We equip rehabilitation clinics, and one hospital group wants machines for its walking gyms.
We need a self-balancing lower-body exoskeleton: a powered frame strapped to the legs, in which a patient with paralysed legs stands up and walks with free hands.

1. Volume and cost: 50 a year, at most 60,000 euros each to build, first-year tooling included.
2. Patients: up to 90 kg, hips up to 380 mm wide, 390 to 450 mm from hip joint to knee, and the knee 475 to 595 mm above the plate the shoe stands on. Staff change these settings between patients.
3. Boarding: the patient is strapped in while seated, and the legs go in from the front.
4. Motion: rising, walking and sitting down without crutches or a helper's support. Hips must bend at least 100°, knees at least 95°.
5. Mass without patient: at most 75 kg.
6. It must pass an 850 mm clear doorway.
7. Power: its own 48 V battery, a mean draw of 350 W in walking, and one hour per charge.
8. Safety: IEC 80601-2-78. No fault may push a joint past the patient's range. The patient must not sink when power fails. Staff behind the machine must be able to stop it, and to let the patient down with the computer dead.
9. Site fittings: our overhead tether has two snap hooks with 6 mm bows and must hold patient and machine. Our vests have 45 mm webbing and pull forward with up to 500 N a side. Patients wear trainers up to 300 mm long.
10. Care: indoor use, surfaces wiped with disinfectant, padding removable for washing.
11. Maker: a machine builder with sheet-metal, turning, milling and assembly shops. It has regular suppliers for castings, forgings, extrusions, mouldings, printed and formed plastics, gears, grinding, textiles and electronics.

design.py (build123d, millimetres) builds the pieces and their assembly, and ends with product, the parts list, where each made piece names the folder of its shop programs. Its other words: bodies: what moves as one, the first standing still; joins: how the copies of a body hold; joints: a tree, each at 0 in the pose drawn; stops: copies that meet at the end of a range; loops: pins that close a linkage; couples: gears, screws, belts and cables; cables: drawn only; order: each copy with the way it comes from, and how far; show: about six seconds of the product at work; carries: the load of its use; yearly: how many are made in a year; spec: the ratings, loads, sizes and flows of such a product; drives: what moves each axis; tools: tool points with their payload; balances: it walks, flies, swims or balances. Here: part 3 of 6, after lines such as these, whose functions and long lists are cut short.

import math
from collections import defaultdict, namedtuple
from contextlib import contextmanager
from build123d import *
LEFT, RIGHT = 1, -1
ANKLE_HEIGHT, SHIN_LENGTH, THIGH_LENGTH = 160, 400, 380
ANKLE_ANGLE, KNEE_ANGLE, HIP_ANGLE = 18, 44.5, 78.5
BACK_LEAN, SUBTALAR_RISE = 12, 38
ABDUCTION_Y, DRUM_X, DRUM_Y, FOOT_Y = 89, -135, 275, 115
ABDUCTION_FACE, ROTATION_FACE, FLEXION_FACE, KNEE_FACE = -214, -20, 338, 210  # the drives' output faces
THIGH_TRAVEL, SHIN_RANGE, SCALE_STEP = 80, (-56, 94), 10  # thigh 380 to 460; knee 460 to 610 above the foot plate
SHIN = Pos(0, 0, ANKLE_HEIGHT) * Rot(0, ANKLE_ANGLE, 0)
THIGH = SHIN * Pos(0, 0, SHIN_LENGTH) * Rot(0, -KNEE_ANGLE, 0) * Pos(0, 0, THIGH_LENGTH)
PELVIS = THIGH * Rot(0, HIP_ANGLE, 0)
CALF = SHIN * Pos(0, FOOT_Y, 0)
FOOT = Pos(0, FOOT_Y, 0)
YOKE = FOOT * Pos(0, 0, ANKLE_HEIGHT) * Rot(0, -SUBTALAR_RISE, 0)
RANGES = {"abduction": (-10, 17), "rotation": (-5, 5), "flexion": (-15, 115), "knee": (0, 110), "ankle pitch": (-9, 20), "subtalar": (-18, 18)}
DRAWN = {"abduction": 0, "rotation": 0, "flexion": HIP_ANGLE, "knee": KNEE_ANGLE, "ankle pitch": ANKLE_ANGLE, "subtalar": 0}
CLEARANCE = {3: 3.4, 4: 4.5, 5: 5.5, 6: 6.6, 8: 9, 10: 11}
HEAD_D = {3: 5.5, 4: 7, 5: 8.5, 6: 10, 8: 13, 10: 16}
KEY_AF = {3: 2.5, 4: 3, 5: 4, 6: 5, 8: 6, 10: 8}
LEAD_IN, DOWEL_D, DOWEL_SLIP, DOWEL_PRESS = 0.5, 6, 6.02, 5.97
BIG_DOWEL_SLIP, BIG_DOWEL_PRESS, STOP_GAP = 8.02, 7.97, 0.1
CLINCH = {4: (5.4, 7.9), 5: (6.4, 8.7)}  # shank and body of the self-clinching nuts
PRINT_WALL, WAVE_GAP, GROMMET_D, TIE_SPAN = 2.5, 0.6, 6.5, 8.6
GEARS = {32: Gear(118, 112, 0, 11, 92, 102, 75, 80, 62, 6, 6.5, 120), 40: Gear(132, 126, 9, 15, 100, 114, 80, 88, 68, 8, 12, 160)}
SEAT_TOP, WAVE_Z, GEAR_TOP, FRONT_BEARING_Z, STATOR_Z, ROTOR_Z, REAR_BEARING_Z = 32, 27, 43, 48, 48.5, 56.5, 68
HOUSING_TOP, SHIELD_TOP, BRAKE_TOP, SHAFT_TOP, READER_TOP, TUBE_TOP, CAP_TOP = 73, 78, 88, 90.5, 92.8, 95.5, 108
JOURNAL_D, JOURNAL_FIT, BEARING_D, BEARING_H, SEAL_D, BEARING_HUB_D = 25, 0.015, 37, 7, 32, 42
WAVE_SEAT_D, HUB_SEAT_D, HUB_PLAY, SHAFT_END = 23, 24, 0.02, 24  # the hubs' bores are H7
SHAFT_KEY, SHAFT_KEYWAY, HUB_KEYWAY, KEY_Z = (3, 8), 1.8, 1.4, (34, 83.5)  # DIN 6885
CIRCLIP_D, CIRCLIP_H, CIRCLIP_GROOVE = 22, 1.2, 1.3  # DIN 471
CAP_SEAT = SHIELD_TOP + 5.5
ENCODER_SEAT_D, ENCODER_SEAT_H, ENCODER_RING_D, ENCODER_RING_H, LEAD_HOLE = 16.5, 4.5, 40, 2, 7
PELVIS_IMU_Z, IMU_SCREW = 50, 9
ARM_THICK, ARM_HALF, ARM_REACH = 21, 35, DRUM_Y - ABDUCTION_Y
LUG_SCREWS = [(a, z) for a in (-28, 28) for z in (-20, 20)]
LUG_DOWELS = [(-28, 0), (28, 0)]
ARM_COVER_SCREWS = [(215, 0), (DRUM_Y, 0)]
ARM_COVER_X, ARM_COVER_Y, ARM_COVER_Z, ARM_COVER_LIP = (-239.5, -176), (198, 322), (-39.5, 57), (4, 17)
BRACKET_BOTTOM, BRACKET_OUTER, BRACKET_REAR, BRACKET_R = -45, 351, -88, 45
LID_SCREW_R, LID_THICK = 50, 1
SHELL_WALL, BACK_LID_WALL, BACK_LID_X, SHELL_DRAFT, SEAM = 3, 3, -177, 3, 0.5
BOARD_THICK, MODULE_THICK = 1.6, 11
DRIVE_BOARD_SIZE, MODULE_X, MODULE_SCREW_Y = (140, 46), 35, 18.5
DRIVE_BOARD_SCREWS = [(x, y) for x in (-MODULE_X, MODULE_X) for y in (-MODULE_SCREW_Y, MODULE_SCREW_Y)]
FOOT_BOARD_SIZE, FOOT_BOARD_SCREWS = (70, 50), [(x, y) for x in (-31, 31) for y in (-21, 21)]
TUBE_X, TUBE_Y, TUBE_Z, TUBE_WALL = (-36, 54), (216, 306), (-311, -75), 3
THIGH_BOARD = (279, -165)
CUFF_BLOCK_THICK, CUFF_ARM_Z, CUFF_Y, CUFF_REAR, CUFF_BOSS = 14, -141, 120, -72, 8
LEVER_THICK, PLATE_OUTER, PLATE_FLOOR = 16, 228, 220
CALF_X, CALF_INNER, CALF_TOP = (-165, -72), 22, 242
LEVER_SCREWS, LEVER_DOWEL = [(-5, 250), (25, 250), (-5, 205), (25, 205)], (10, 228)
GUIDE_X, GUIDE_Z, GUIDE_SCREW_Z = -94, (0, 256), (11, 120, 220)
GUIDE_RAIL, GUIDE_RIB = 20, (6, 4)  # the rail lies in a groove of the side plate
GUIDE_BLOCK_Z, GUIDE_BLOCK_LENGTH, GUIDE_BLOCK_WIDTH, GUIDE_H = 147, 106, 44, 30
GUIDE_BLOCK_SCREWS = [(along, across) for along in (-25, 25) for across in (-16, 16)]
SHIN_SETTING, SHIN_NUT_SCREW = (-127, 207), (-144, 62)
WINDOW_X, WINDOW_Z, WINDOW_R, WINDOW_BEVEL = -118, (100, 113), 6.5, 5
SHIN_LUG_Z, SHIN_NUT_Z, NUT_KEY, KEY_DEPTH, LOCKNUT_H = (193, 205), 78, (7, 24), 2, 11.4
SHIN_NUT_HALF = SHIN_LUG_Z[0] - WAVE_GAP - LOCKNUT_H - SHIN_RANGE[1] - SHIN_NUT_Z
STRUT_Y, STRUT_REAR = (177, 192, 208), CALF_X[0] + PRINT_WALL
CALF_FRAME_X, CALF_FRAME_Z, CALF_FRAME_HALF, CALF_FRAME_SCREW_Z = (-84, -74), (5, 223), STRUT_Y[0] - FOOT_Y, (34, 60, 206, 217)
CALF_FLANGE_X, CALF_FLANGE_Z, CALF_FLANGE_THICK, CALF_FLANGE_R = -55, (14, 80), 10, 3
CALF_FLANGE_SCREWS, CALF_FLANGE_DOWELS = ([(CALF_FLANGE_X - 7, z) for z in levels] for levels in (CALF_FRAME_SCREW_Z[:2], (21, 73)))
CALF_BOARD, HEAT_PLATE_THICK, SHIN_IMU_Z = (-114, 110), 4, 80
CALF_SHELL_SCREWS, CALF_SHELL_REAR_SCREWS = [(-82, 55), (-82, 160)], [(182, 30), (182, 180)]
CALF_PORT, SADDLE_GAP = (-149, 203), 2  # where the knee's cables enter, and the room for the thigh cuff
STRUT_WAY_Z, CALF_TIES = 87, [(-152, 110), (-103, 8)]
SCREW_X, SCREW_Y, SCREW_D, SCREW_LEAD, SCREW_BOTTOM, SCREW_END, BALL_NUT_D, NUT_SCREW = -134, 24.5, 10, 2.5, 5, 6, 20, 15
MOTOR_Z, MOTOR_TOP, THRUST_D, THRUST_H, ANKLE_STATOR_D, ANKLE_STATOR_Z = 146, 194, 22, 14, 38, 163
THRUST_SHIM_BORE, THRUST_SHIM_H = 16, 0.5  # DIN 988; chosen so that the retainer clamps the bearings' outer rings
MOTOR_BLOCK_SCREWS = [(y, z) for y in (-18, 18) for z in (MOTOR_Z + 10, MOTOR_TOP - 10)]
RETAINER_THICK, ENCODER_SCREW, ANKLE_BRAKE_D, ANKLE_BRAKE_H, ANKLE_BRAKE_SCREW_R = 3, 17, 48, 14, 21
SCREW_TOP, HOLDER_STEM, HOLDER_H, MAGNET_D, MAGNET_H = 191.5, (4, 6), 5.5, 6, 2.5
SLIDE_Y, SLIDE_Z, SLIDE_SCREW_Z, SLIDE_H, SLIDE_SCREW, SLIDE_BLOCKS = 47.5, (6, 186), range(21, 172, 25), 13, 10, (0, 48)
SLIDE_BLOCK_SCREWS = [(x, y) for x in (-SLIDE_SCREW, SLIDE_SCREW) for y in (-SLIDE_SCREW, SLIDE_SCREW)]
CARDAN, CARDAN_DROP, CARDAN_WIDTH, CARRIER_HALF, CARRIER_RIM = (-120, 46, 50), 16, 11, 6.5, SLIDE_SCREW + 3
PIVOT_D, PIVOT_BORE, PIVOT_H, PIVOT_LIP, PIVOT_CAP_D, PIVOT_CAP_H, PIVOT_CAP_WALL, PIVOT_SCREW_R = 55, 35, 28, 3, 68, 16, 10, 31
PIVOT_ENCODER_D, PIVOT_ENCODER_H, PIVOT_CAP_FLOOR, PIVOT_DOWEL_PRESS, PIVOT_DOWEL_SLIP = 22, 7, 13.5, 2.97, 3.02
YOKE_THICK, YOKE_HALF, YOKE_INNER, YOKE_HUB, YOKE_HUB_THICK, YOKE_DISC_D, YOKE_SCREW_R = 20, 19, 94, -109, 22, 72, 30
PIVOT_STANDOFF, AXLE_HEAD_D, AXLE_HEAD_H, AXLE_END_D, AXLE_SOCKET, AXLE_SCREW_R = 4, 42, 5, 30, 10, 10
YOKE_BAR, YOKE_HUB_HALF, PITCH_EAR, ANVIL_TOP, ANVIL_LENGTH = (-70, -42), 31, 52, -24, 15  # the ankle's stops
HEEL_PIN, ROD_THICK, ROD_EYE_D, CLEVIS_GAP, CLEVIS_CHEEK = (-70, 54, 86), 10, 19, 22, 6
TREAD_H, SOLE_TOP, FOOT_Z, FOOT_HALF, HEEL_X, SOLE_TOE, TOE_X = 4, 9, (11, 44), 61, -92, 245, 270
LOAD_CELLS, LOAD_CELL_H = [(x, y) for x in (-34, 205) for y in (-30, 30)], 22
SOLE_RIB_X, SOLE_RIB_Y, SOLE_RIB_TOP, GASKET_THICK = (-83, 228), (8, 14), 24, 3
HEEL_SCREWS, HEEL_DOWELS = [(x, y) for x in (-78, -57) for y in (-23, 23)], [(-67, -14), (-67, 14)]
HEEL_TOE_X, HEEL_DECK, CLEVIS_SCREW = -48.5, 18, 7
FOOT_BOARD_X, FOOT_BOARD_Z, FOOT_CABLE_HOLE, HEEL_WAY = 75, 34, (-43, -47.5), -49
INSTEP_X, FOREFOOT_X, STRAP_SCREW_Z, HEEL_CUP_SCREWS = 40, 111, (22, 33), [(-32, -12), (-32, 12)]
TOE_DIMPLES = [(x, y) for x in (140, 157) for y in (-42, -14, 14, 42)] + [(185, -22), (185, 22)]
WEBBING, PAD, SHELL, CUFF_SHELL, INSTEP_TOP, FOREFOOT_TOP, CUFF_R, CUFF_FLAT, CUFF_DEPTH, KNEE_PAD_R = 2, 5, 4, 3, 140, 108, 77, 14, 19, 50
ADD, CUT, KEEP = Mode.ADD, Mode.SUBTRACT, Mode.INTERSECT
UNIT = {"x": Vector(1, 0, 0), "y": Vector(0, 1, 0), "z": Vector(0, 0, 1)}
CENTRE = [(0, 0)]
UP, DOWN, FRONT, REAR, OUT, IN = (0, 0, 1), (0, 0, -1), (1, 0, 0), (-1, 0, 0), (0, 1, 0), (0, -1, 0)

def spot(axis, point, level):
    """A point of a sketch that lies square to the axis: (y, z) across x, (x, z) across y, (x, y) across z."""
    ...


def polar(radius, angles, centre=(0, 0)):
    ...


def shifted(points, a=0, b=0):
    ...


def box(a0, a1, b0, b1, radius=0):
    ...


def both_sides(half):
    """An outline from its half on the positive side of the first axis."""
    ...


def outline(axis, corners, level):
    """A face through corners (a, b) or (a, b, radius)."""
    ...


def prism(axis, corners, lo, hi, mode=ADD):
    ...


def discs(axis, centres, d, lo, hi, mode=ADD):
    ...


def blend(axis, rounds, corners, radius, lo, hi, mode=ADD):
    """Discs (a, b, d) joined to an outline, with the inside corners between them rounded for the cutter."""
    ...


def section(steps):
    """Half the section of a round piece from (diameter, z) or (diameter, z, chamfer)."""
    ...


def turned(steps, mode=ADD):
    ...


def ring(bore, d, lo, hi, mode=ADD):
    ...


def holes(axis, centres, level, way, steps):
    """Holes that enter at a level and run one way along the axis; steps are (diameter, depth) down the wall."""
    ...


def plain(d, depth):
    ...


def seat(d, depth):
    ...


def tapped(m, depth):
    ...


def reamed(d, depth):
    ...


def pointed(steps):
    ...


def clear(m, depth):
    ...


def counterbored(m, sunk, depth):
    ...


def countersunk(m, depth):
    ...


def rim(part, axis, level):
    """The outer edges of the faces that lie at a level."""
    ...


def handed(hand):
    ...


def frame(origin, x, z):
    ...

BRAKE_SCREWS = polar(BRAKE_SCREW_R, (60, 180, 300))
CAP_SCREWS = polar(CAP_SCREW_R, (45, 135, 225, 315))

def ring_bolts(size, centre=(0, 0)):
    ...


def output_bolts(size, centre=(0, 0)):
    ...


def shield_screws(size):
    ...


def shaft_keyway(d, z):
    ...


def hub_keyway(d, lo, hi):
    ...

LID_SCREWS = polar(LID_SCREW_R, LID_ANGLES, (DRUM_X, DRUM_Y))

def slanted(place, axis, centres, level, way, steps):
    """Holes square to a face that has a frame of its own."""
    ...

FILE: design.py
def make_shin_plate(hand):
    """Sweeps back from the knee and carries the calf on its guide rail."""
    (rear, front), groove = CALF_X, GUIDE_RAIL / 2 + 0.02
    with BuildPart() as part:
        prism("y", [(rear, 0, 5), (front, 0, 5), (front, 134, 22), (40, 177, 18), (40, 265, 5), (-17, 265, 20), (rear, 205, 7)], KNEE_FACE, PLATE_OUTER)
        fillet(rim(part, "y", PLATE_OUTER), 3)
        prism("y", [(rear + 6, -1), (front + 12, -1), (front + 12, 120), (front, 120), (front, 260), (rear + 6, 260)], KNEE_FACE, PLATE_FLOOR - GUIDE_RIB[1], CUT)
        for x0, x1 in ((rear + 6, GUIDE_X - groove - GUIDE_RIB[0]), (GUIDE_X - groove, GUIDE_X + groove)):
            prism("y", box(x0, x1, -1, 260), KNEE_FACE, PLATE_FLOOR, CUT)
        prism("y", box(WINDOW_X - WINDOW_R, WINDOW_X + WINDOW_R, WINDOW_Z[0] - WINDOW_R, WINDOW_Z[1] + WINDOW_R, WINDOW_R), KNEE_FACE, PLATE_OUTER, CUT)
        chamfer(part.faces().sort_by(Axis.Y)[-1].inner_wires()[0].edges(), WINDOW_BEVEL)
        prism("y", shifted(box(-NUT_KEY[0] - 0.05, NUT_KEY[0] + 0.05, -NUT_KEY[1] - 0.05, NUT_KEY[1] + 0.05, 3.5), SHIN_NUT_SCREW[0], SHIN_NUT_Z), KNEE_FACE, PLATE_FLOOR + KEY_DEPTH, CUT)
        holes("y", [*[(GUIDE_X, z) for z in GUIDE_SCREW_Z], SHIN_NUT_SCREW], PLATE_OUTER, -1, clear(6, PLATE_OUTER - PLATE_FLOOR))
        holes("y", LEVER_SCREWS, KNEE_FACE, 1, tapped(8, 13))
        holes("y", [LEVER_DOWEL], KNEE_FACE, 1, reamed(DOWEL_PRESS, 8))
        handed(hand)
    return part.part


def make_shin_nut():
    """The shin screw's nut, keyed into the side plate."""
    reach, drop = SHIN_NUT_SCREW[0] - SHIN_SETTING[0], SHIN_NUT_Z - SHIN_NUT_SCREW[1]
    half, floor = SHIN_NUT_HALF, PLATE_FLOOR - SHIN_SETTING[1]
    with BuildPart() as part:
        prism("z", box(reach - NUT_KEY[0], reach + NUT_KEY[0], -NUT_KEY[1], NUT_KEY[1], 3.6), 1, floor + KEY_DEPTH)
        prism("z", box(reach, 9, -half, half, 2), -9, floor)
        holes("y", CENTRE, half, -1, plain(10, 2 * half))
        holes("z", [(reach, -drop), (reach, drop)], floor + KEY_DEPTH, -1, plain(6, floor + KEY_DEPTH - 1))
    return part.part


def make_guide(width, height, length, screws, m, from_below):
    """A profile rail along x, standing on z = 0."""
    with BuildPart() as part:
        half = width / 2
        waist = [(half, 0), (half, 0.45 * height), (half - 1.5, 0.6 * height), (half, 0.75 * height), (half, height)]
        prism("x", [*waist, *[(-y, z) for y, z in waist[::-1]]], 0, length)
        holes("z", [(x, 0) for x in screws], *((0, 1, plain(m, 12)) if from_below else (height, -1, counterbored(m, 4, height))))
    return part.part


def make_guide_block(rail_width, rail_height, width, height, length, screws, m):
    with BuildPart() as part:
        half = rail_width / 2 + 0.05
        prism("x", box(-width / 2, width / 2, 3 + rail_height / 12, height, 1), -length / 2, length / 2)
        waist = [(half, 0), (half, 0.45 * rail_height), (half - 1.5, 0.6 * rail_height), (half, 0.75 * rail_height), (half, rail_height + 0.05)]
        prism("x", [*waist, *[(-y, z) for y, z in waist[::-1]]], -length / 2, length / 2, CUT)
        holes("z", screws, height, -1, plain(m, 1.7 * m))
    return part.part


BLOCK_BOLTS = [(GUIDE_X + across, GUIDE_BLOCK_Z + along) for along, across in GUIDE_BLOCK_SCREWS]
PIVOT_SCREWS = polar(PIVOT_SCREW_R, (45, 135, 225, 315))
PITCH_DOWELS, PIVOT_DOWELS = (polar(PIVOT_SCREW_R, angles) for angles in ((0, 180), (90, 270)))


def pivot_seat(axis, level, way, dowels):
    """The bore for an ankle bearing and the holes of its cap."""
    holes(axis, CENTRE, level, way, [*seat(PIVOT_D, PIVOT_H), (PIVOT_D - 6, PIVOT_H), (PIVOT_D - 6, PIVOT_H + PIVOT_LIP)])
    holes(axis, PIVOT_SCREWS, level, way, tapped(3, 8))
    holes(axis, dowels, level, way, reamed(PIVOT_DOWEL_PRESS, 5))


def pitch_ear(angle, side):
    """An ear whose face the yoke's cross bar meets at a pitch angle: the face's root and tip, and the corner behind the tip."""
    arm = 180 + SUBTALAR_RISE + angle
    return [(*polar(reach, [arm], polar(YOKE_HALF + STOP_GAP + back, [arm + 90 * side])[0])[0], radius) for reach, back, radius in ((20, 0, 0), (PITCH_EAR, 0, 1), (PITCH_EAR - 2, 8, 4))]

def make_ankle_strut(hand):
    """The calf's outer wall, which reaches forward to the ankle's pitch bearing; two ears on the bearing's ring stop the yoke."""
    inner, wall, outer = STRUT_Y
    front, (lug_x, lug_y) = CALF_X[1], SHIN_SETTING
    lugs, bed, bed_end = (SHIN_LUG_Z, (5, SHIN_NUT_Z + SHIN_RANGE[0] - SHIN_NUT_HALF)), PLATE_FLOOR - GUIDE_H, GUIDE_BLOCK_Z - GUIDE_BLOCK_LENGTH / 2 - 4
    toes_down, toes_up = (pitch_ear(angle, side) for angle, side in zip(RANGES["ankle pitch"], (-1, 1)))
    ears = [(-72, 5), *toes_down[::-1], *toes_up, (26, -26)]
    top = [(front + 4, 222, 10), (-86, 237, 10), (-135, 220, 3), (-138, 194, 6), (STRUT_REAR, 194, 2)]  # slopes under the thigh cuff, and opens for the knee's cables
    with BuildPart() as part:
        blend("y", [(0, 0, 76)], [(STRUT_REAR, 5, 4), *ears, (22, 24), (-58, 135), (front + 4, 150, 12), *top], 4.2, inner, outer)
        prism("y", box(STRUT_REAR - 1, front + 0.05, 0, CALF_TOP + 1), wall, outer, CUT)
        for low, high in lugs:  # the lower one steadies the screw's tip and stops the nut
            prism("y", box(lug_x - 10, lug_x + 10, low, high), wall, lug_y + 10)
            holes("z", [SHIN_SETTING], high, -1, plain(10.2, high - low))
        prism("y", box(GUIDE_X - GUIDE_BLOCK_WIDTH / 2 - 0.05, front + 0.05, bed_end, CALF_TOP + 5, 3.5), bed, wall, CUT)
        prism("y", [(CALF_FLANGE_X, 16, 4.5), (-44, 16, 3.5), (-30, 44, 30), (-8, 46, 3.5), (-65, 124, 3.5), (-65, CALF_FLANGE_Z[1], 3.5), (CALF_FLANGE_X, CALF_FLANGE_Z[1], 4)], inner, outer - 5, CUT)
        for corners in (box(-152, -122, 20, 184, 8), box(-114, -92, 18, 80, 8)):
            prism("y", corners, inner, wall - 4, CUT)
        prism("y", box(-103.5, -96.5, STRUT_WAY_Z - 3.5, 214, 3.4), inner, inner + 4, CUT)
        prism("y", box(-100, -58, STRUT_WAY_Z - 3.5, STRUT_WAY_Z + 3.5), inner, inner + 4, CUT)
        pivot_seat("y", inner, 1, PITCH_DOWELS)
        holes("y", BLOCK_BOLTS, inner, 1, counterbored(5, 8, bed - inner))
        holes("y", [(sum(CALF_FRAME_X) / 2, z) for z in CALF_FRAME_SCREW_Z], wall, -1, counterbored(5, 6, wall - inner))
        holes("y", CALF_FLANGE_SCREWS, inner, 1, tapped(5, 12.5))
        holes("y", CALF_FLANGE_DOWELS, inner, 1, reamed(DOWEL_PRESS, 8))
        holes("x", CALF_SHELL_REAR_SCREWS, STRUT_REAR, 1, tapped(4, 7))
        for setting in range(SHIN_RANGE[0], SHIN_RANGE[1] + 1, SCALE_STEP):  # scale, read from behind at the nut's upper end
            z = SHIN_NUT_Z + NUT_KEY[1] + setting
            prism("y", box(-160, -148, z - 0.8, z + 0.8, 0.8), wall - 0.3, wall, CUT)
        handed(hand)
    return part.part


def make_calf_frame(hand):
    """The calf's front wall, which carries both ankle actuators. Where their rods push on it, a flange gives it a second row of screws on the strut."""
    (rear, front), inner = CALF_FRAME_X, CALF_FRAME_HALF - CALF_FLANGE_THICK
    root = inner - CALF_FLANGE_R
    with BuildPart() as part:
        prism("x", box(-CALF_FRAME_HALF, CALF_FRAME_HALF, *CALF_FRAME_Z), rear, front)
        prism("z", [(rear, root), (front, root), (front, inner, CALF_FLANGE_R), (CALF_FLANGE_X, inner), (CALF_FLANGE_X, CALF_FRAME_HALF), (rear, CALF_FRAME_HALF)], *CALF_FLANGE_Z)
        prism("x", box(-34, 34, 16, MOTOR_Z - 8, 8), rear, front - 4, CUT)
        prism("x", box(-44, 44, MOTOR_TOP + 3, CALF_FRAME_Z[1] - 6, 8), rear, front - 4, CUT)
        holes("x", MOTOR_BLOCK_SCREWS, front, -1, countersunk(5, front - rear))
        holes("x", [(side * SLIDE_Y, z) for side in (1, -1) for z in SLIDE_SCREW_Z], rear, 1, tapped(3, 7))
        holes("x", [(side * IMU_SCREW, SHIN_IMU_Z) for side in (1, -1)], front, -1, plain(3, 4))
        for side in (1, -1):
            holes("y", [((rear + front) / 2, z) for z in CALF_FRAME_SCREW_Z], side * CALF_FRAME_HALF, -side, tapped(5, 12.5))
        holes("y", CALF_FLANGE_SCREWS, inner, 1, counterbored(5, 5, CALF_FLANGE_THICK))
        holes("y", CALF_FLANGE_DOWELS, CALF_FRAME_HALF, -1, plain(DOWEL_SLIP, CALF_FLANGE_THICK))
        handed(hand)
    return part.part


def make_calf_pad():
    with BuildPart() as part:
        prism("x", box(-55, 55, 90, 212, 15), CALF_FRAME_X[1], CALF_FRAME_X[1] + PAD)
    return part.part


def make_heat_plate():
    """Carries and cools the ankle's drive board."""
    half = HEAT_PLATE_THICK / 2
    with BuildPart() as part:
        prism("y", box(-142, CALF_X[1], 18, 198, 4), -half, half)
        prism("y", box(-88, CALF_X[1], 190, 212, 4), -half, half)
        for x, z in CALF_TIES:
            prism("y", box(x - 9, x + 12, z - 6, z + 14, 3), -half, half)
            holes("y", [(x - TIE_SPAN / 2, z), (x + TIE_SPAN / 2, z)], half, -1, clear(3, 2 * half))
        for centres, d in (([(sum(CALF_FRAME_X) / 2, z) for z in CALF_FRAME_SCREW_Z[::2]], CLEARANCE[5]), (CALF_SHELL_SCREWS, 3), ([(CALF_BOARD[0] + y, CALF_BOARD[1] + x) for x, y in DRIVE_BOARD_SCREWS], 3)):
            holes("y", centres, half, -1, plain(d, 2 * half))
    return part.part


def make_calf_shell(hand):
    """Its top is a saddle, in which the thigh cuff lies with the knee fully bent at the shortest shin."""
    rear, front = CALF_X
    plate, folded = FOOT_Y - CALF_FRAME_HALF - HEAT_PLATE_THICK, Pos(0, 0, SHIN_LENGTH + SHIN_RANGE[0]) * Rot(0, -RANGES["knee"][1], 0)
    with BuildPart() as part:
        for wall, mode in ((0, ADD), (PRINT_WALL, CUT)):
            with BuildPart(mode=mode) as skin:
                prism("y", [(rear + wall, -wall), (front - wall, -wall), (front - wall, CALF_TOP - wall, 30 - wall), (rear + wall, CALF_TOP - wall, 32 - wall)], CALF_INNER + wall, STRUT_Y[0] - 0.3 + wall)
                fillet([e for e in rim(skin, "y", CALF_INNER + wall) if e.center().Z > 1], 8 - wall)
                room = WEBBING + SADDLE_GAP + wall
                radius = CUFF_R + CUFF_SHELL + room
                cuff = outline("z", box(CUFF_REAR - room, 200, CUFF_Y - CUFF_FLAT - radius, CUFF_Y + CUFF_FLAT + radius, radius), 0)
                extrude(cuff.moved(folded), THIGH_LENGTH, dir=Plane(folded).z_dir, mode=CUT)
        prism("y", box(front - 7, front + 1, -1, CALF_FRAME_Z[1] + 0.3), plate - 0.3, STRUT_Y[0], CUT)
        prism("y", box(rear, STRUT_REAR, 0, 192), STRUT_Y[0] - 1, CALF_INNER + 164.5)
        discs("y", CALF_SHELL_SCREWS, 12.5, CALF_INNER + 1, plate)
        holes("y", CALF_SHELL_SCREWS, CALF_INNER, 1, counterbored(3, plate - CALF_INNER - 4.5, plate - CALF_INNER))
        holes("x", CALF_SHELL_REAR_SCREWS, rear, 1, clear(4, PRINT_WALL))
        handed(hand)
    return part.part


# ---- Ankle actuators
SCREW_AXES = [(SCREW_X, side * SCREW_Y) for side in (1, -1)]
ENCODER_SCREWS = [(-ENCODER_SCREW, -ENCODER_SCREW), (ENCODER_SCREW, -ENCODER_SCREW), (-ENCODER_SCREW, ENCODER_SCREW), (ENCODER_SCREW, ENCODER_SCREW)]
ANKLE_BRAKE_SCREWS, ANKLE_BRAKE_Z = polar(ANKLE_BRAKE_SCREW_R, (0, 120, 240)), MOTOR_Z - RETAINER_THICK - ANKLE_BRAKE_H
RETAINER_SCREWS, ANKLE_KEY_Z = [(x + a, y + b) for x, y in SCREW_AXES for a, b in ANKLE_BRAKE_SCREWS], ANKLE_BRAKE_Z + 9.5


def make_motor_block():
    rear, height = SCREW_X - 23, MOTOR_TOP - MOTOR_Z
    with BuildPart() as part:
        prism("z", both_sides([(rear, SCREW_Y + 23, 5), (SCREW_X + 25, SCREW_Y + 23, 4), (SCREW_X + 25, 26, 11), (CALF_FRAME_X[0], 26)]), MOTOR_Z, MOTOR_TOP)
        prism("z", box(-113, -90, -11, 11, 10.5), MOTOR_Z, MOTOR_TOP, CUT)
        holes("z", SCREW_AXES, MOTOR_TOP, -1, [*seat(ANKLE_STATOR_D + 0.05, MOTOR_TOP - ANKLE_STATOR_Z), (17, MOTOR_TOP - ANKLE_STATOR_Z), (17, height)])
        holes("z", SCREW_AXES, MOTOR_Z, 1, seat(THRUST_D, THRUST_H + THRUST_SHIM_H))
        holes("z", RETAINER_SCREWS, MOTOR_Z, 1, tapped(3, 9))
        holes("z", [(x + a, y + b) for x, y in SCREW_AXES for a, b in ENCODER_SCREWS], MOTOR_TOP, -1, tapped(3, 8))
        holes("x", MOTOR_BLOCK_SCREWS, CALF_FRAME_X[0], -1, tapped(5, 12))
    return part.part


def make_bearing_retainer():
    with BuildPart() as part:
        prism("z", box(SCREW_X - 23, SCREW_X + 25, -SCREW_Y - 22, SCREW_Y + 22, 4), -RETAINER_THICK, 0)
        holes("z", SCREW_AXES, 0, -1, plain(17, RETAINER_THICK))
        holes("z", RETAINER_SCREWS, 0, -1, clear(3, RETAINER_THICK))
    return part.part


def make_ball_screw():
    bore, floor = HOLDER_STEM[0] + 0.02, SCREW_TOP - HOLDER_STEM[1] - 0.5
    with BuildPart() as part:
        turned([(0, SCREW_BOTTOM), (8, SCREW_BOTTOM, 0.4), (8, SCREW_BOTTOM + SCREW_END), (SCREW_D, SCREW_BOTTOM + SCREW_END), (SCREW_D, MOTOR_Z), (8, MOTOR_Z), (8, SCREW_TOP, 0.4), (bore, SCREW_TOP), (bore, floor), (0, floor)])
        shaft_keyway(SCREW_D, ANKLE_KEY_Z)
    return part.part


def make_magnet_holder():
    """Keeps the encoder's magnet 3 mm off the steel of the screw, which would short its field."""
    (stem, length), pocket = HOLDER_STEM, MAGNET_D + 0.05
    with BuildPart() as part:
        turned([(0, -length), (stem - 0.02, -length, 0.3), (stem - 0.02, 0), (8, 0), (8, HOLDER_H), (pocket, HOLDER_H), (pocket, HOLDER_H - MAGNET_H), (0, HOLDER_H - MAGNET_H)])
    return part.part


def make_ball_nut():
    with BuildPart() as part:
        prism("z", box(-NUT_SCREW - 5, NUT_SCREW + 5, -BALL_NUT_D / 2, BALL_NUT_D / 2, 6), 0, 5)
        turned([(0, -24), (BALL_NUT_D - 0.03, -24, LEAD_IN), (BALL_NUT_D - 0.03, 0), (0, 0)])
        holes("z", CENTRE, 5, -1, plain(SCREW_D + 0.06, 29))
        holes("z", [(-NUT_SCREW, 0), (NUT_SCREW, 0)], 5, -1, clear(4, 5))
    return part.part


def make_ankle_brake_body():
    with BuildPart() as part:
        ring(15, ANKLE_BRAKE_D, 0, ANKLE_BRAKE_H)
        ring(15, 36.5, ANKLE_BRAKE_H - 4.1, ANKLE_BRAKE_H - 1.9, CUT)
        holes("z", ANKLE_BRAKE_SCREWS, 0, 1, clear(3, ANKLE_BRAKE_H))
    return part.part


def make_ankle_brake_disc():
    with BuildPart() as part:
        ring(SCREW_D + HUB_PLAY, 14.6, 5, ANKLE_BRAKE_H)
        ring(14, 36, ANKLE_BRAKE_H - 4, ANKLE_BRAKE_H - 2)
        hub_keyway(SCREW_D, 0, ANKLE_BRAKE_H)
    return part.part


def make_ankle_rotor():
    with BuildPart() as part:
        turned([(8.03, 0), (11, 0), (11, 8), (20, 8), (20, 24), (13, 24), (13, 26), (8.03, 26)])
    return part.part


def make_motor_encoder():
    """Closes the motor's bore and reads the magnet on the screw's end."""
    with BuildPart() as part:
        prism("z", box(-21.5, 21.5, -21.5, 21.5, 4), 0, 3)
        discs("z", CENTRE, 20, 3, 9)
        holes("z", CENTRE, 0, 1, plain(9, SCREW_TOP + HOLDER_H + 1 - MOTOR_TOP))
        holes("z", ENCODER_SCREWS, 0, 1, clear(3, 3))
        holes("z", [(14, 0)], 0, 1, plain(5.5, 3))
    return part.part


def make_nut_carrier(hand):
    """Joins ball nut, cardan and two guide blocks, which take the rod's offset as a couple. x points forward from the cardan's pin, z outward, y along the screw."""
    base, nut, top = CALF_FRAME_X[0] - SLIDE_H - CARDAN[0], SCREW_X - CARDAN[0], SLIDE_Y + SLIDE_SCREW + 3.5
    gap = (CARDAN[1] - CARDAN_WIDTH / 2 - 0.1, CARDAN[1] + CARDAN_WIDTH / 2 + 0.1)
    with BuildPart() as part:
        prism("y", [(nut - 20, SCREW_Y - 13, 5), (nut + 22, SCREW_Y - 13, 8), (base, gap[0] - 8), (base, top), (base - 6, top), (base - 6, gap[1] + 6, 2.2), (-7, gap[1] + 6, 2), (-7, gap[1]), (base - 6, gap[1], 2.2), (base - 6, gap[0], 2.2), (-7, gap[0], 2),
                    (-12, SCREW_Y + 13, 6), (nut - 20, SCREW_Y + 13, 5)], -CARRIER_HALF, CARRIER_HALF)
        prism("x", box(-SLIDE_BLOCKS[1] - CARRIER_RIM, CARRIER_RIM, SLIDE_Y - SLIDE_SCREW - 4, top), base - 6, base)
        holes("y", [(nut, SCREW_Y)], CARRIER_HALF, -1, plain(BALL_NUT_D, 2 * CARRIER_HALF))
        holes("y", [(nut + s, SCREW_Y) for s in (-NUT_SCREW, NUT_SCREW)], CARRIER_HALF, -1, plain(4, 2 * CARRIER_HALF))
        holes("x", [(a - block, SLIDE_Y + b) for block in SLIDE_BLOCKS for a, b in SLIDE_BLOCK_SCREWS], base, -1, clear(3, 6))
        holes("z", CENTRE, gap[1] + 6, -1, pointed(reamed(DOWEL_PRESS, 24)))
        handed(hand)
    return part.part


def make_cardan_block():
    half, slot = CARDAN_WIDTH / 2, 6.1
    with BuildPart() as part:
        prism("y", [(-7, 7, 5), (7, 7, 5), (11, -5, 4), (11, -CARDAN_DROP - 6), (slot, -CARDAN_DROP - 6), (slot, -6.5, 2.2), (-slot, -6.5, 2.2), (-slot, -CARDAN_DROP - 6), (-11, -CARDAN_DROP - 6), (-11, -5, 4)], -half, half)
        holes("y", CENTRE, half, -1, plain(DOWEL_D + 0.03, 2 * half))
        holes("x", [(0, -CARDAN_DROP)], 11, -1, plain(5.03, 22))
    return part.part


# ---- Ankle and foot
HEEL_IN_CALF = (CALF.inverse() * FOOT * Pos(HEEL_PIN)).position
ROD_REACH = HEEL_IN_CALF - Vector(CARDAN) + Vector(0, 0, CARDAN_DROP)
ROD_EYE, ROD_SPLAY = (ROD_REACH.X, -math.hypot(ROD_REACH.Y, ROD_REACH.Z)), math.degrees(math.atan2(ROD_REACH.Y, -ROD_REACH.Z))


def make_ankle_rod():
    """Bowed to pass behind the yoke."""
    x, z = ROD_EYE
    with BuildPart() as part:
        blend("y", [(x, z, ROD_EYE_D + 8)], [(-6, 6), (-6, -14, 50), (28, -90, 110), (x - 6, z - 6), (x + 6, z + 6), (43, -80, 90), (6, -12, 30), (6, 6)], 8, -ROD_THICK / 2, ROD_THICK / 2)
        holes("y", [ROD_EYE], ROD_THICK / 2, -1, plain(ROD_EYE_D - 0.03, ROD_THICK))
        holes("x", CENTRE, 6, -1, plain(4.97, 12))
    return part.part


def make_spherical_ring():
    with BuildPart() as part:
        turned([(0, -3.5), (ROD_EYE_D, -3.5, 0.3), (ROD_EYE_D, 3.5, 0.3), (0, 3.5)])
        Sphere(8.04, mode=CUT)
    return part.part


def make_spherical_ball():
    with BuildPart() as part:
        Sphere(8)
        discs("z", CENTRE, 9.6, -CLEVIS_GAP / 2, CLEVIS_GAP / 2)
        holes("z", CENTRE, CLEVIS_GAP / 2, -1, plain(6.05, CLEVIS_GAP))
    return part.part


def make_heel_clevis():
    """y runs along the foot and x outward, from the pin's middle."""
    base, outer = FOOT_Z[1] - HEEL_PIN[2], CLEVIS_GAP / 2 + CLEVIS_CHEEK
    with BuildPart() as part:
        prism("x", [(-13, base), (13, base), (13, base + 20), (10, 10, 9.5), (-10, 10, 9.5), (-13, base + 20)], -outer, outer)
        prism("y", box(-CLEVIS_GAP / 2, CLEVIS_GAP / 2, -19, 20, 3.5), -14, 14, CUT)
        holes("x", CENTRE, outer, -1, plain(6.1, CLEVIS_CHEEK))
        holes("x", CENTRE, -outer, 1, plain(6, CLEVIS_CHEEK))
        holes("z", [(0, -CLEVIS_SCREW), (0, CLEVIS_SCREW)], base, 1, tapped(5, 13))
    return part.part


YOKE_SCREWS, AXLE_SCREWS = polar(YOKE_SCREW_R, (0, 90, 180, 270)), polar(AXLE_SCREW_R, (45, 135, 225, 315))


def make_ankle_yoke():
    """From the pitch bearing round the heel to the subtalar bearing; x is the subtalar axis. Its cross bar meets the pitch stops, and its hub the subtalar stops."""
    (rear, front), outer, hub_front = YOKE_BAR, YOKE_INNER + YOKE_THICK, YOKE_HUB + YOKE_HUB_THICK
    with BuildPart() as part:
        prism("z", [(YOKE_HUB, -YOKE_HUB_HALF, 2), (YOKE_HUB, YOKE_HUB_HALF, 2), (-84, YOKE_HUB_HALF, 12), (rear, 38, 12), (rear, outer, 16), (-20, outer), (-20, YOKE_INNER), (front, YOKE_INNER, 6),
                    (front, 62, 20), (-50, 36, 14), (-74, 18.5, 14), (hub_front, 18.5, 4.2), (hub_front, -YOKE_HUB_HALF, 8)], -YOKE_HALF, YOKE_HALF)
        blend("y", [(0, 0, YOKE_DISC_D)], box(-50, 0, -YOKE_HALF, YOKE_HALF), 11, YOKE_INNER, outer)
        for axis, mouth, thick in (("y", YOKE_INNER, YOKE_THICK), ("x", YOKE_HUB, YOKE_HUB_THICK)):
            holes(axis, CENTRE, mouth, 1, seat(AXLE_END_D + 0.03, AXLE_SOCKET))
            holes(axis, AXLE_SCREWS, mouth + thick, -1, countersunk(6, thick - AXLE_SOCKET))
        holes("y", YOKE_SCREWS, outer, -1, tapped(3, 8))
    return part.part


def make_yoke_cover():
    with BuildPart() as part:
        blend("y", [(0, 0, YOKE_DISC_D)], box(-54, 0, -YOKE_HALF, YOKE_HALF), 11, -0.75, 0.75)
        holes("y", YOKE_SCREWS, 0.75, -1, clear(3, 1.5))
    return part.part


def make_pivot_race(outer):
    """The cups or the cones of two taper roller bearings, back to back."""
    raceway = [(48, 0), (43, PIVOT_H / 2 - 2), (43, PIVOT_H / 2 + 2), (48, PIVOT_H)]
    with BuildPart() as part:
        if outer:
            turned([(PIVOT_D + 0.02, PIVOT_H, LEAD_IN), (PIVOT_D + 0.02, 0, LEAD_IN), *raceway])
        else:
            turned([(PIVOT_BORE, PIVOT_H), (PIVOT_BORE, 0), *shifted(raceway, -0.1)])
    return part.part


def make_pivot_axle():
    end, top = 0.5 - PIVOT_STANDOFF - AXLE_SOCKET, PIVOT_H + AXLE_HEAD_H
    with BuildPart() as part:
        turned([(0, end), (AXLE_END_D - 0.01, end, LEAD_IN), (AXLE_END_D - 0.01, 0.5 - PIVOT_STANDOFF), (PIVOT_BORE - 0.01, 0.5 - PIVOT_STANDOFF, LEAD_IN), (PIVOT_BORE - 0.01, PIVOT_H), (AXLE_HEAD_D, PIVOT_H), (AXLE_HEAD_D, top, LEAD_IN), (0, top)])
        holes("z", AXLE_SCREWS, end, 1, tapped(6, 17))
        holes("z", CENTRE, top, -1, plain(6.1, 2))
    return part.part


def make_pivot_spacer():
    """Between the bearing's inner ring and the yoke."""
    with BuildPart() as part:
        turned([(PIVOT_BORE + 0.1, 0), (AXLE_HEAD_D + 1, 0, 0.3), (AXLE_HEAD_D + 1, PIVOT_STANDOFF, 0.3), (PIVOT_BORE + 0.1, PIVOT_STANDOFF)])
    return part.part


def make_pivot_cap():
    """A bored seat centres the encoder, and two dowels bring the cap back to the same place."""
    top, bore, encoder = PIVOT_CAP_H, PIVOT_CAP_D - 2 * PIVOT_CAP_WALL, PIVOT_ENCODER_D + 0.05
    with BuildPart() as part:
        turned([(bore, 0, LEAD_IN), (PIVOT_CAP_D, 0, LEAD_IN), (PIVOT_CAP_D, top, 1.5), (0, top), (0, PIVOT_CAP_FLOOR), (encoder, PIVOT_CAP_FLOOR), (encoder, PIVOT_CAP_FLOOR - 2, 0.3), (bore, PIVOT_CAP_FLOOR - 2)])
        holes("z", PIVOT_SCREWS, top, -1, clear(3, top))
        holes("z", PIVOT_DOWELS, 0, 1, pointed(plain(PIVOT_DOWEL_SLIP, 6)))
        holes("x", [(0, 8)], PIVOT_CAP_D / 2, -1, plain(GROMMET_D, 11))
    return part.part


def make_heel_bracket():
    """The subtalar bearing's drum; z runs back along its axis, and its sole is cut on the slant. Its toe reaches under the yoke's hub, which tips onto the toe's two slopes."""
    half, toe, tip = PIVOT_CAP_D / 2, -PIVOT_LIP - ANVIL_LENGTH, math.radians(RANGES["subtalar"][1])
    slope = lambda x: (x, (-x * math.cos(tip) - YOKE_HALF - STOP_GAP) / math.sin(tip))
    foot = SUBTALAR_PIVOT.inverse() * FOOT
    with BuildPart() as part:
        prism("z", [(-70, -half), (half, -half, half), (half, half, half), (-70, half)], -PIVOT_LIP, PIVOT_H)
        prism("z", both_sides([slope(ANVIL_TOP), slope(-(YOKE_HALF + STOP_GAP + half * math.sin(tip)) / math.cos(tip)), (-70, half)]), toe, -PIVOT_LIP)
        waste = outline("y", [(-130, FOOT_Z[1]), (HEEL_TOE_X, FOOT_Z[1]), (HEEL_TOE_X, 100), (0, 100), (0, 0), (-130, 0)], -half - 1)
        extrude(waste.moved(foot), 2 * half + 2, dir=(0, 1, 0), mode=CUT)
        pivot_seat("z", PIVOT_H, -1, PIVOT_DOWELS)
        slanted(foot, "z", HEEL_SCREWS, FOOT_Z[1], 1, tapped(8, 19.5))
        slanted(foot, "z", HEEL_DOWELS, FOOT_Z[1], 1, reamed(DOWEL_PRESS, 8))
    return part.part


SUBTALAR_PIVOT = YOKE * frame((YOKE_HUB - PIVOT_STANDOFF, 0, 0), (0, 0, 1), (-1, 0, 0))
HEEL_LEAD = FOOT.inverse() * SUBTALAR_PIVOT * frame((HEEL_WAY, 0, PIVOT_H + 8), UP, FRONT)  # the subtalar encoder's lead, where it passes the frame's wall


def sole_plan(toe, heel=HEEL_X, corner=16):
    return [(heel, -FOOT_HALF, corner), (toe, -FOOT_HALF, FOOT_HALF), (toe, FOOT_HALF, FOOT_HALF), (heel, FOOT_HALF, corner)]


CLEVIS_SCREWS = [(HEEL_PIN[0] + s, side * HEEL_PIN[1]) for side in (1, -1) for s in (-CLEVIS_SCREW, CLEVIS_SCREW)]
FOOT_HOLLOW = FOOT_HALF - 7
FOOT_CAVITY, HEEL_CAVITY = [(-50, -FOOT_HOLLOW, 5.5), (235, -FOOT_HOLLOW, 53), (235, FOOT_HOLLOW, 53), (-50, FOOT_HOLLOW, 5.5)], box(-86, -40, -43, 43, 8)


def make_foot_frame():
    low, top = FOOT_Z
    ceiling = SOLE_TOP + LOAD_CELL_H
    with BuildPart() as part:
        loft([outline("z", sole_plan(SOLE_TOE - 2), low), outline("z", sole_plan(TOE_X), top - 4)], ruled=True)
        prism("z", sole_plan(TOE_X), top - 4, top)
        prism("z", FOOT_CAVITY, low, ceiling, CUT)
        prism("z", HEEL_CAVITY, low, top - HEEL_DECK, CUT)
        prism("z", box(-86, -72, -7, 7, 5.5), low, top - 8, CUT)
        prism("z", box(-12, 185, -FOOT_HOLLOW + 1, FOOT_HOLLOW - 1, 8), ceiling, top - 5, CUT)
        prism("z", box(160, 228, -13, 13, 11), ceiling, top - 5, CUT)
        discs("z", shifted(FOOT_BOARD_SCREWS, FOOT_BOARD_X), 7, FOOT_BOARD_Z, top - 5)
        holes("z", shifted(FOOT_BOARD_SCREWS, FOOT_BOARD_X), FOOT_BOARD_Z, 1, tapped(3, 7))
        holes("z", LOAD_CELLS, top, -1, countersunk(6, top - ceiling))
        holes("z", HEEL_SCREWS, top, -1, clear(8, HEEL_DECK))
        holes("z", HEEL_DOWELS, top, -1, plain(DOWEL_SLIP, HEEL_DECK))
        holes("z", CLEVIS_SCREWS, low, 1, counterbored(5, top - low - 9, top - low))
        slanted(HEEL_LEAD, "z", CENTRE, 12, -1, plain(GROMMET_D, 22))
        holes("z", HEEL_CUP_SCREWS, top, -1, plain(4, top - ceiling))
        for x, y in both_sides([FOOT_CABLE_HOLE]):
            prism("z", shifted(box(-7, 7, -7, 7, 5.5), x, y), low, top - BACK_LID_WALL, CUT)
            holes("z", [(x, y)], top, -1, plain(9, BACK_LID_WALL))
        holes("z", TOE_DIMPLES, top, -1, plain(3.4, 2))
        for side in (1, -1):
            holes("y", [(INSTEP_X, STRAP_SCREW_Z[0]), (FOREFOOT_X, STRAP_SCREW_Z[1])], side * FOOT_HALF, -side, plain(5, 9))
    return part.part


def make_sole_plate():
    """Two ribs keep heel and toe off the frame, so that the whole load goes through the load cells."""
    with BuildPart() as part:
        prism("z", sole_plan(SOLE_TOE, HEEL_X - 2, 18), TREAD_H, SOLE_TOP)
        for side in (1, -1):
            prism("z", box(*SOLE_RIB_X, side * SOLE_RIB_Y[0], side * SOLE_RIB_Y[1], 2), SOLE_TOP, SOLE_RIB_TOP)
        holes("z", LOAD_CELLS, TREAD_H, 1, countersunk(6, SOLE_TOP - TREAD_H))
    return part.part


def make_sole_gasket():
    """Closes the gap over the sole plate, which squeezes it by a third."""
    with BuildPart() as part:
        prism("z", sole_plan(SOLE_TOE - 2), SOLE_TOP, SOLE_TOP + GASKET_THICK)
        for cavity in (FOOT_CAVITY, HEEL_CAVITY):
            prism("z", cavity, SOLE_TOP, SOLE_TOP + GASKET_THICK, CUT)
    return part.part


def make_tread():
    with BuildPart() as part:
        prism("z", sole_plan(SOLE_TOE, HEEL_X - 2, 18), 0, TREAD_H)
        holes("z", LOAD_CELLS, 0, 1, plain(15, TREAD_H))  # for the load cells' screws
    return part.part


def make_load_cell():
    with BuildPart() as part:
        turned([(0, 0), (14, 0), (14, 2), (28, 2, 1), (28, LOAD_CELL_H, 1), (0, LOAD_CELL_H)])
        holes("z", CENTRE, 0, 1, plain(6, 9.5))
        holes("z", CENTRE, LOAD_CELL_H, -1, plain(6, 9.5))
    return part.part


def make_heel_cup():
    top = FOOT_Z[1]
    with BuildPart() as part:
        prism("z", both_sides([(-47, 46, 40), (10, 46)]), top, top + 40)
        prism("z", both_sides([(-44, 43, 37), (11, 43)]), top + 3, top + 41, CUT)
        prism("z", box(-20, 11, -43, 43), top, top + 3, CUT)
        prism("y", [(-22, top + 41), (11, top + 41), (11, top + 16)], -47, 47, CUT)
        holes("z", HEEL_CUP_SCREWS, top + 3, -1, countersunk(4, 3))
    return part.part


def make_strap_clamp():
    with BuildPart() as part:
        prism("z", box(-21, 21, -6, 6, 3), 0, 2)
        holes("z", CENTRE, 0, 1, clear(5, 2))
    return part.part


# ---- Standard parts
def hexagon(across):
    return polar(across / math.sqrt(3), range(0, 360, 60))


def make_screw(kind, m, length):
    shank = [(0, -length), (m, -length, 0.12 * m if m < 5 else 0.6)]
    with BuildPart() as part:
        if kind == "Cap":
            top, key = m, KEY_AF[m]
            turned([*shank, (m, 0), (HEAD_D[m], 0), (HEAD_D[m], top, 0.1 * m), (0, top)])
        elif kind == "Button":
            top, key, d = 0.55 * m, KEY_AF[max(m - 1, 3)] - 0.5 * (m == 3), 1.9 * m if m < 6 else 1.75 * m
            revolve(outline("y", [*section([*shank, (m, 0), (0, 0)])[:-1], (d / 2, 0), (d / 2, 0.45 * top, 0.4 * top), (0.45 * m, top), (0, top)], 0), Axis.Z)
        else:
            top, key = 0, KEY_AF[m] - (1 if m > 4 else 0.5)
            turned([*shank, (m, -0.62 * m), (2.24 * m, 0), (0, 0)])
        prism("z", hexagon(key), top - 0.45 * m, top, CUT)
    return part.part


def make_tapping_screw():
    with BuildPart() as part:
        turned([(0, -13), (0.7, -13), (3.5, -10.2), (3.5, 0), (6.6, 0), (6.6, 1.7), (4.5, 2.9), (0, 2.9)])
        for a, b in ((1.8, 0.4), (0.4, 1.8)):
            prism("z", box(-a, a, -b, b), 1.3, 2.9, CUT)
    return part.part


def make_nut(m, across, height, collar=0):
    with BuildPart() as part:
        prism("z", hexagon(across), 0, height - collar)
        if collar:
            turned([(0, height - collar), (across - 1, height - collar), (across - 3.2, height), (0, height)])
        holes("z", CENTRE, 0, 1, plain(m, height))
    return part.part


def make_clinch_nut(m):
    shank, body = CLINCH[m]
    with BuildPart() as part:
        turned([(m, -0.9), (shank, -0.9), (shank, 0), (body, 0), (body, 2), (m, 2)])
    return part.part


def make_key():
    """Stands on x = 0, along z."""
    width, length = (size - 0.02 for size in SHAFT_KEY)
    with BuildPart() as part:
        prism("x", box(-width / 2, width / 2, -length / 2, length / 2, width / 2), 0, SHAFT_KEY[0])
    return part.part


def make_circlip():
    with BuildPart() as part:
        discs("z", [(0.7, 0)], CIRCLIP_D + 5, 0, CIRCLIP_H)
        prism("z", box(-CIRCLIP_D / 2 - 4, 0, -4.5, 4.5, 1.5), 0, CIRCLIP_H)
        holes("z", CENTRE, 0, 1, plain(CIRCLIP_D, CIRCLIP_H))
        holes("z", both_sides([(-CIRCLIP_D / 2 - 1.8, 2.6)]), 0, 1, plain(2, CIRCLIP_H))
        prism("z", box(-CIRCLIP_D, 0, -0.7, 0.7), 0, CIRCLIP_H, CUT)
    return part.part


def make_pin(d, length, chamfer=0.3):
    with BuildPart() as part:
        turned([(0, 0), (d, 0, chamfer), (d, length, chamfer), (0, length)])
    return part.part


# ---- Where each copy lies, what it moves with, and when it goes in
PLACES, BODIES, JOINS, STEPS = defaultdict(list), defaultdict(list, pelvis=[]), [], [[]]
JOINTS, DRIVES, COUPLES, LOOPS, STOPS, CABLES = [], [], [], [], [], []

class Side:
    """Builds the left side as written, and the right side as its mirror image."""

    def __init__(self, hand):
        self.hand, self.word = hand, "left" if hand == LEFT else "right"

    def name(self, thing):
        return thing if thing == "pelvis" else f"{self.word} {thing}"

    def point(self, place, at=(0, 0, 0)):
        p = (place * Pos(at)).position
        return [round(v, 4) for v in (p.X, self.hand * p.Y, p.Z)]

    def way(self, place, direction):
        return self.point(Rot(place.orientation), direction)

    def spin(self, place, direction):
        return [self.hand * v for v in self.way(place, direction)]

    def place(self, piece, body, place, turn=None):
        """One copy. A name that ends in * has a left and a right piece; others are turned half round an axis of their own, if that mirrors them."""
        piece = piece.replace("*", f" {self.word}")
        plane = Plane(self.point(place), x_dir=tuple(self.exact(place, FRONT)), z_dir=tuple(self.exact(place, UP)))
        PLACES[piece].append(plane.location * Rot(*(UNIT[turn] * 180)) if turn and self.hand == RIGHT else plane.location)
        BODIES[self.name(body)].append(copy := f"{piece}-{len(PLACES[piece])}")
        return copy

    def exact(self, place, direction):
        p = (Rot(place.orientation) * Pos(direction)).position
        return p.X, self.hand * p.Y, p.Z

    def step(self, copies, place=None, *moves):
        """The copies go in together; moves lead from their place outward, in the frame of place."""
        ways = [self.way(place, move) for move in moves]
        STEPS[-1].append({"put": copies, **({"path": ways} if len(ways) > 1 else {"from": self.way(place, Vector(moves[0]).normalized()), "travel": round(Vector(moves[0]).length) if Vector(moves[0]).length > 2 else 150} if ways else {})})

    def put(self, piece, body, place, *moves, join=None, turn=None):
        copy = self.place(piece, body, place, turn)
        self.step([copy], place, *moves)
        JOINS.extend([[copy, *join]] if join else [])
        return copy

    def wrap(self, piece, body, place, join, turn=None):
        """Webbing and pads are laid round what they cover, and buckles slide on along their strap."""
        copy = self.place(piece, body, place, turn)
        STEPS[-1].append({"put": [copy], **({"along": join[0]} if piece.endswith("buckle") else {"in_place": "wound"})})
        JOINS.append([copy, *join])
        return copy

    def clinch(self, m, sheet, body, places, *moves):
        """Self-clinching nuts, pressed into the far face of a thin wall."""
        nuts = [self.place(f"Clinch nut M{m}", body, place) for place in places]
        self.step(nuts, places[0], *(moves or [UP]))
        JOINS.extend([nut, sheet, "press"] for nut in nuts)

    def unit(self, parts, place, *moves):
        """The fixed and the moving part of a bought unit, as (piece, body) or (piece, body, place)."""
        copies = [self.place(p[0], p[1], p[2] if len(p) > 2 else place) for p in parts]
        self.step(copies, place, *moves)
        return copies

    def screws(self, piece, body, place, axis, centres, level, way, join=None):
        """Screws or pins that start at a level and point one way along the axis."""
        inward = UNIT[axis] * way
        copies = [self.place(piece, body, place * Plane(spot(axis, c, level), z_dir=inward * (1 if piece.startswith("Dowel") else -1)).location) for c in centres]
        self.step(copies, place, tuple(-inward * (float(piece.split("x")[-1]) + 45)))
        JOINS.extend([copy, *join] for copy in copies if join)
        return copies

    @contextmanager
    def group(self, name, place, *moves):
        STEPS.append([])
        yield
        steps = STEPS.pop()
        STEPS[-1].append({"group": self.name(name), "steps": steps})
        self.step(["@" + self.name(name)], place, *moves)

    def cable(self, d, *runs, bend=3.2, finish="black rubber"):
        """Straights and bends through corners; a run is (body, frame, corner, corner, ...)."""
        corners = [(self.name(body), Vector(self.point(place, tuple(at)))) for body, place, *ats in runs for at in ats]
        legs = [b[1] - a[1] for a, b in zip(corners, corners[1:])]
        wants = [0, *[bend * d * math.tan(math.radians(a.get_angle(b)) / 2) for a, b in zip(legs, legs[1:])], 0]
        shares = [1, *[min(1, leg.length / (a + b + 1e-6)) for leg, a, b in zip(legs, wants, wants[1:])], 1]
        reach = [want * min(a, b) for want, a, b in zip(wants, shares, shares[1:])]
        through = []
        for k, leg in enumerate(legs):
            way = leg.normalized()
            ends = [(corners[k][0], corners[k][1] + way * reach[k]), (corners[k + 1][0], corners[k + 1][1] - way * reach[k + 1])]
            ends = ends if (ends[1][1] - ends[0][1]).length > 1 else ends[-1:] if k else ends[:1]
            through += [[body, [round(v, 2) for v in at], [round(v, 4) for v in way]] for body, at in ends]
        CABLES.append({"d": d, "finish": finish, "through": through})

    def bundle(self, cores, head, tail, *runs):
        """Cores (d, across, up) side by side along one way. The last is the signal cable: it leaves the others at both ends, for the runs head and tail."""
        at = lambda run: [(run[0], (run[1] * Pos(tuple(corner))).position) for corner in run[2:]]
        bodies, corners = zip(*[corner for run in runs for corner in at(run)])
        legs = [(b - a).normalized() for a, b in zip(corners, corners[1:])]
        square = lambda v, leg: (v - leg * v.dot(leg)).normalized()
        ups = [square(corners[0] - at(head)[0][1], legs[0])]
        for a, b in zip(legs, legs[1:]):
            ups.append(ups[-1] - (a + b) * (b.dot(ups[-1]) / (1 + a.dot(b))))
        last = square(corners[-2] - at(tail)[0][1], legs[-1])
        twist = math.atan2(ups[-1].cross(last).dot(legs[-1]), ups[-1].dot(last)) / (len(legs) - 1)
        for k, (d, across, up) in enumerate(cores, 1):
            way = []
            for n, (body, corner) in enumerate(zip(bodies, corners)):
                a, b, u = legs[max(n - 1, 0)], legs[min(n, len(legs) - 1)], ups[max(n - 1, 0)]
                offset = (u * up + a.cross(u) * across).rotate(Axis((0, 0, 0), a), math.degrees(twist * min(max(n - 1, 0), len(legs) - 1)))
                way.append((body, Location(), corner + offset - a * (offset.dot(b) / (1 + a.dot(b)))))
            self.cable(d, *([head, *way[2:-2], tail] if k == len(cores) else way))

    def joint(self, name, on, moves, place, direction, kind="hinge", **words):
        axis = self.way(place, direction) if kind == "slide" else self.spin(place, direction)
        JOINTS.append({"name": self.name(name), "type": kind, "on": self.name(on), "moves": self.name(moves), "at": self.point(place), "axis": axis, **words})

    def stops(self, axis, *pair):
        """The two pieces that meet at both ends of an axis."""
        STOPS.extend({"joint": self.name(axis), "at": end, "between": list(pair)} for end in travel(axis))

    def last(self, piece):
        piece = piece.replace("*", f" {self.word}")
        return f"{piece}-{len(PLACES[piece])}"


def travel(axis):
    return [end - DRAWN[axis] for end in RANGES[axis]]


ABDUCTION = PELVIS * frame((ABDUCTION_FACE, ABDUCTION_Y, 0), OUT, FRONT)
ROTATION = PELVIS * frame((DRUM_X, DRUM_Y, ROTATION_FACE), REAR, UP)
FLEXION = THIGH * frame((0, FLEXION_FACE, 0), DOWN, IN)
KNEE = THIGH * frame((0, KNEE_FACE, -THIGH_LENGTH), UP, OUT)
PITCH_PIVOT = SHIN * frame((0, FOOT_Y + YOKE_INNER - PIVOT_STANDOFF, 0), FRONT, IN)
MOTOR_TURN = {"abduction": 90, "rotation": 45, "flexion": 45, "knee": 90}
AXES = {  # reducer, seat, output's turn, on, moves, axis in the seat's frame, peak N m
    "abduction": (40, ABDUCTION, 0, "pelvis", "hip arm", UP, 350),
    "rotation": (32, ROTATION, 0, "hip arm", "hip bracket", UP, 180),
    "flexion": (32, FLEXION, 90 - HIP_ANGLE, "hip bracket", "thigh", UP, 220),
    "knee": (32, KNEE, 180 + KNEE_ANGLE, "lower thigh", "shin", UP, 220),
}
MOTOR_RATED, MOTOR_RPM, GEAR_EFFICIENCY = 1.25, 3500, 0.75


def motor_frame(axis):
    size, seat_frame = AXES[axis][:2]
    return seat_frame * Rot(0, 0, MOTOR_TURN[axis]) * Pos(0, 0, GEARS[size].longer)


def rotary_drive(s, axis, cap_piece=None):
    """Reducer, motor, brake and encoders, into the seat that has just been put."""
    size, place, turn, on, moves, direction, peak = AXES[axis]
    gear, motor, out, rotor = GEARS[size], motor_frame(axis), place * Rot(0, 0, turn), f"{axis} rotor"
    case, output = (moves, on) if axis == "flexion" else (on, moves)
    at = lambda z: motor * Pos(0, 0, z)
    races = lambda z: [("Motor bearing outer", case, at(z)), ("Motor bearing inner", rotor, at(z))]
    with s.group(f"{axis} reducer", place, UP):  # the dowel is pressed while the cup is open, over an anvil on its floor
        _, flexspline = s.unit([(f"Reducer ring {size}", case), (f"Reducer output {size}", output, out)], place)
        s.screws("Dowel 6x12", output, out, "z", [(gear.output_circle / 2, 0)], -6, 1, join=(flexspline, "press"))
    with s.group(f"{axis} motor", place, UP):
        housing = s.put("Hip motor housing" if axis == "flexion" else f"Motor housing {size}", case, motor)
        s.put("O ring", case, at(GEAR_TOP + 0.6), DOWN)
        front = s.unit(races(FRONT_BEARING_Z), motor, UP)
        stator = s.put("Joint stator", case, at(STATOR_Z), UP, join=(housing, "glue"))
        with s.group(f"{axis} shaft", motor, UP):
            shaft = s.put("Rotor shaft", rotor, motor)
            magnets = s.put("Joint rotor", rotor, at(ROTOR_Z), UP, join=(shaft, "glue"))
            rear = s.unit(races(REAR_BEARING_Z), motor, UP)
        s.put("Shaft seal", case, at(GEAR_TOP + 0.5), DOWN, join=(housing, "press"))  # after the shaft: until then a sleeve in its bore backs the front bearing's inner ring
        s.put("Key 3x3x8", rotor, at(KEY_Z[0]) * Pos(WAVE_SEAT_D / 2 - SHAFT_KEYWAY, 0, 0), (10, 0, 0), (0, 0, -60))
        wave = s.put(f"Wave generator {size}", rotor, motor, DOWN)
        s.put("Circlip 23", rotor, at(WAVE_Z - CIRCLIP_H), DOWN, join=(shaft, "snap"))
        s.put("Bearing shim", case, at(REAR_BEARING_Z + BEARING_H), UP)
        s.put(f"End shield {size}", case, motor, UP)
        s.screws("Cap screw M3x12", case, motor, "z", shield_screws(size), SHIELD_TOP, -1)
        s.put("Key 3x3x8", rotor, at(KEY_Z[1]) * Pos(HUB_SEAT_D / 2 - SHAFT_KEYWAY, 0, 0), (10, 0, 0), (0, 0, 60))
        s.unit([("Brake body", case), ("Brake disc", rotor)], motor, UP)
        s.put("Motor encoder ring", rotor, at(SHAFT_TOP - ENCODER_RING_H), UP, join=(shaft, "glue"))
        s.put("Encoder reader", case, motor, UP)
        s.screws("Cap screw M3x20", case, motor, "z", BRAKE_SCREWS, READER_TOP, -1)
    JOINS.extend([[front[0], housing, "press"], [front[1], shaft, "press"], [rear[1], shaft, "press"]])
    s.screws(f"Cap screw M5x{gear.bolt}", case, motor, "z", ring_bolts(size), SHIELD_TOP, -1)
    tube = s.put(f"Cable tube {size}", output, out, DOWN, join=(flexspline, "glue"))
    s.put("Joint encoder ring", output, at(TUBE_TOP), UP, join=(tube, "glue"))
    lid = cap_piece and s.put(cap_piece, case, motor, UP)
    if lid:
        s.screws("Cap screw M3x10", case, motor, "z", CAP_SCREWS, CAP_SEAT, -1)
    aside = {"after": {Side(-s.hand).name("abduction"): 14}} if axis in ("abduction", "rotation") else {}  # the other leg makes room
    s.joint(axis, on, moves, place, direction, range=travel(axis), **aside)
    s.joint(rotor, case, rotor, place, direction)
    COUPLES.append({"follows": s.name(rotor), "drive": s.name(axis), "ratio": gear.ratio * (1 if case == moves else -1), "between": [wave, flexspline], "unit": True})
    DRIVES.append({"joint": s.name(axis), "by": [stator, magnets], "rated": round(MOTOR_RATED * gear.ratio * GEAR_EFFICIENCY), "peak": peak, "speed": round(MOTOR_RPM * 6 / gear.ratio), "brake": True})
    return lid


def output_screws(s, axis, body):
    size, place, turn = AXES[axis][:3]
    gear = GEARS[size]
    s.screws("Cap screw M6x16" if size == 32 else "Cap screw M8x25", body, place * Rot(0, 0, turn), "z", output_bolts(size), -gear.grip, 1)


def drive_board(s, name, body, place):
    """Two servo modules under their carrier board, screwed down on the metal that cools them."""
    with s.group(name, place, UP):
        board = s.put("Drive board", body, place * Pos(0, 0, MODULE_THICK), turn="z")
        for x in (-MODULE_X, MODULE_X):
            s.put("Servo module", body, place * Pos(x, 0, 0), DOWN, join=(board, "solder"))
    s.screws("Cap screw M3x16", body, place, "z", DRIVE_BOARD_SCREWS, MODULE_THICK + BOARD_THICK, -1)


def build_hip(s):
    s.stops("abduction", s.last("Pelvis frame"), s.put("Hip arm", "hip arm", ABDUCTION, DOWN))
    output_screws(s, "abduction", "hip arm")
    with s.group("drum", ROTATION, REAR):
        drum = s.put("Drum seat", "hip arm", ROTATION)
        s.screws("Dowel 6x16", "hip arm", ROTATION, "x", shifted(LUG_DOWELS, 0, -ROTATION_FACE), DRUM_X - ABDUCTION_FACE + 8, -1, join=(drum, "press"))
        rotary_drive(s, "rotation", "Drum cap*")
    s.screws("Cap screw M8x25", "hip arm", ABDUCTION, "z", shifted(LUG_SCREWS, ARM_REACH), 9 - ARM_THICK, 1)
    s.put("Arm cover*", "hip arm", PELVIS, REAR)
    s.screws("Button screw M4x10", "hip arm", PELVIS, "x", ARM_COVER_SCREWS, ARM_COVER_X[0], 1)
    s.stops("rotation", drum, s.put("Hip bracket*", "hip bracket", PELVIS, DOWN))
    output_screws(s, "rotation", "hip bracket")
    s.put("Bracket lid", "hip bracket", PELVIS * Pos(DRUM_X, DRUM_Y, BRACKET_BOTTOM), DOWN)
    s.screws("Button screw M3x8", "hip bracket", PELVIS, "z", LID_SCREWS, BRACKET_BOTTOM - LID_THICK, 1)


THIGH_BOARD_PLACE = THIGH * frame((TUBE_X[1], *THIGH_BOARD), UP, FRONT)
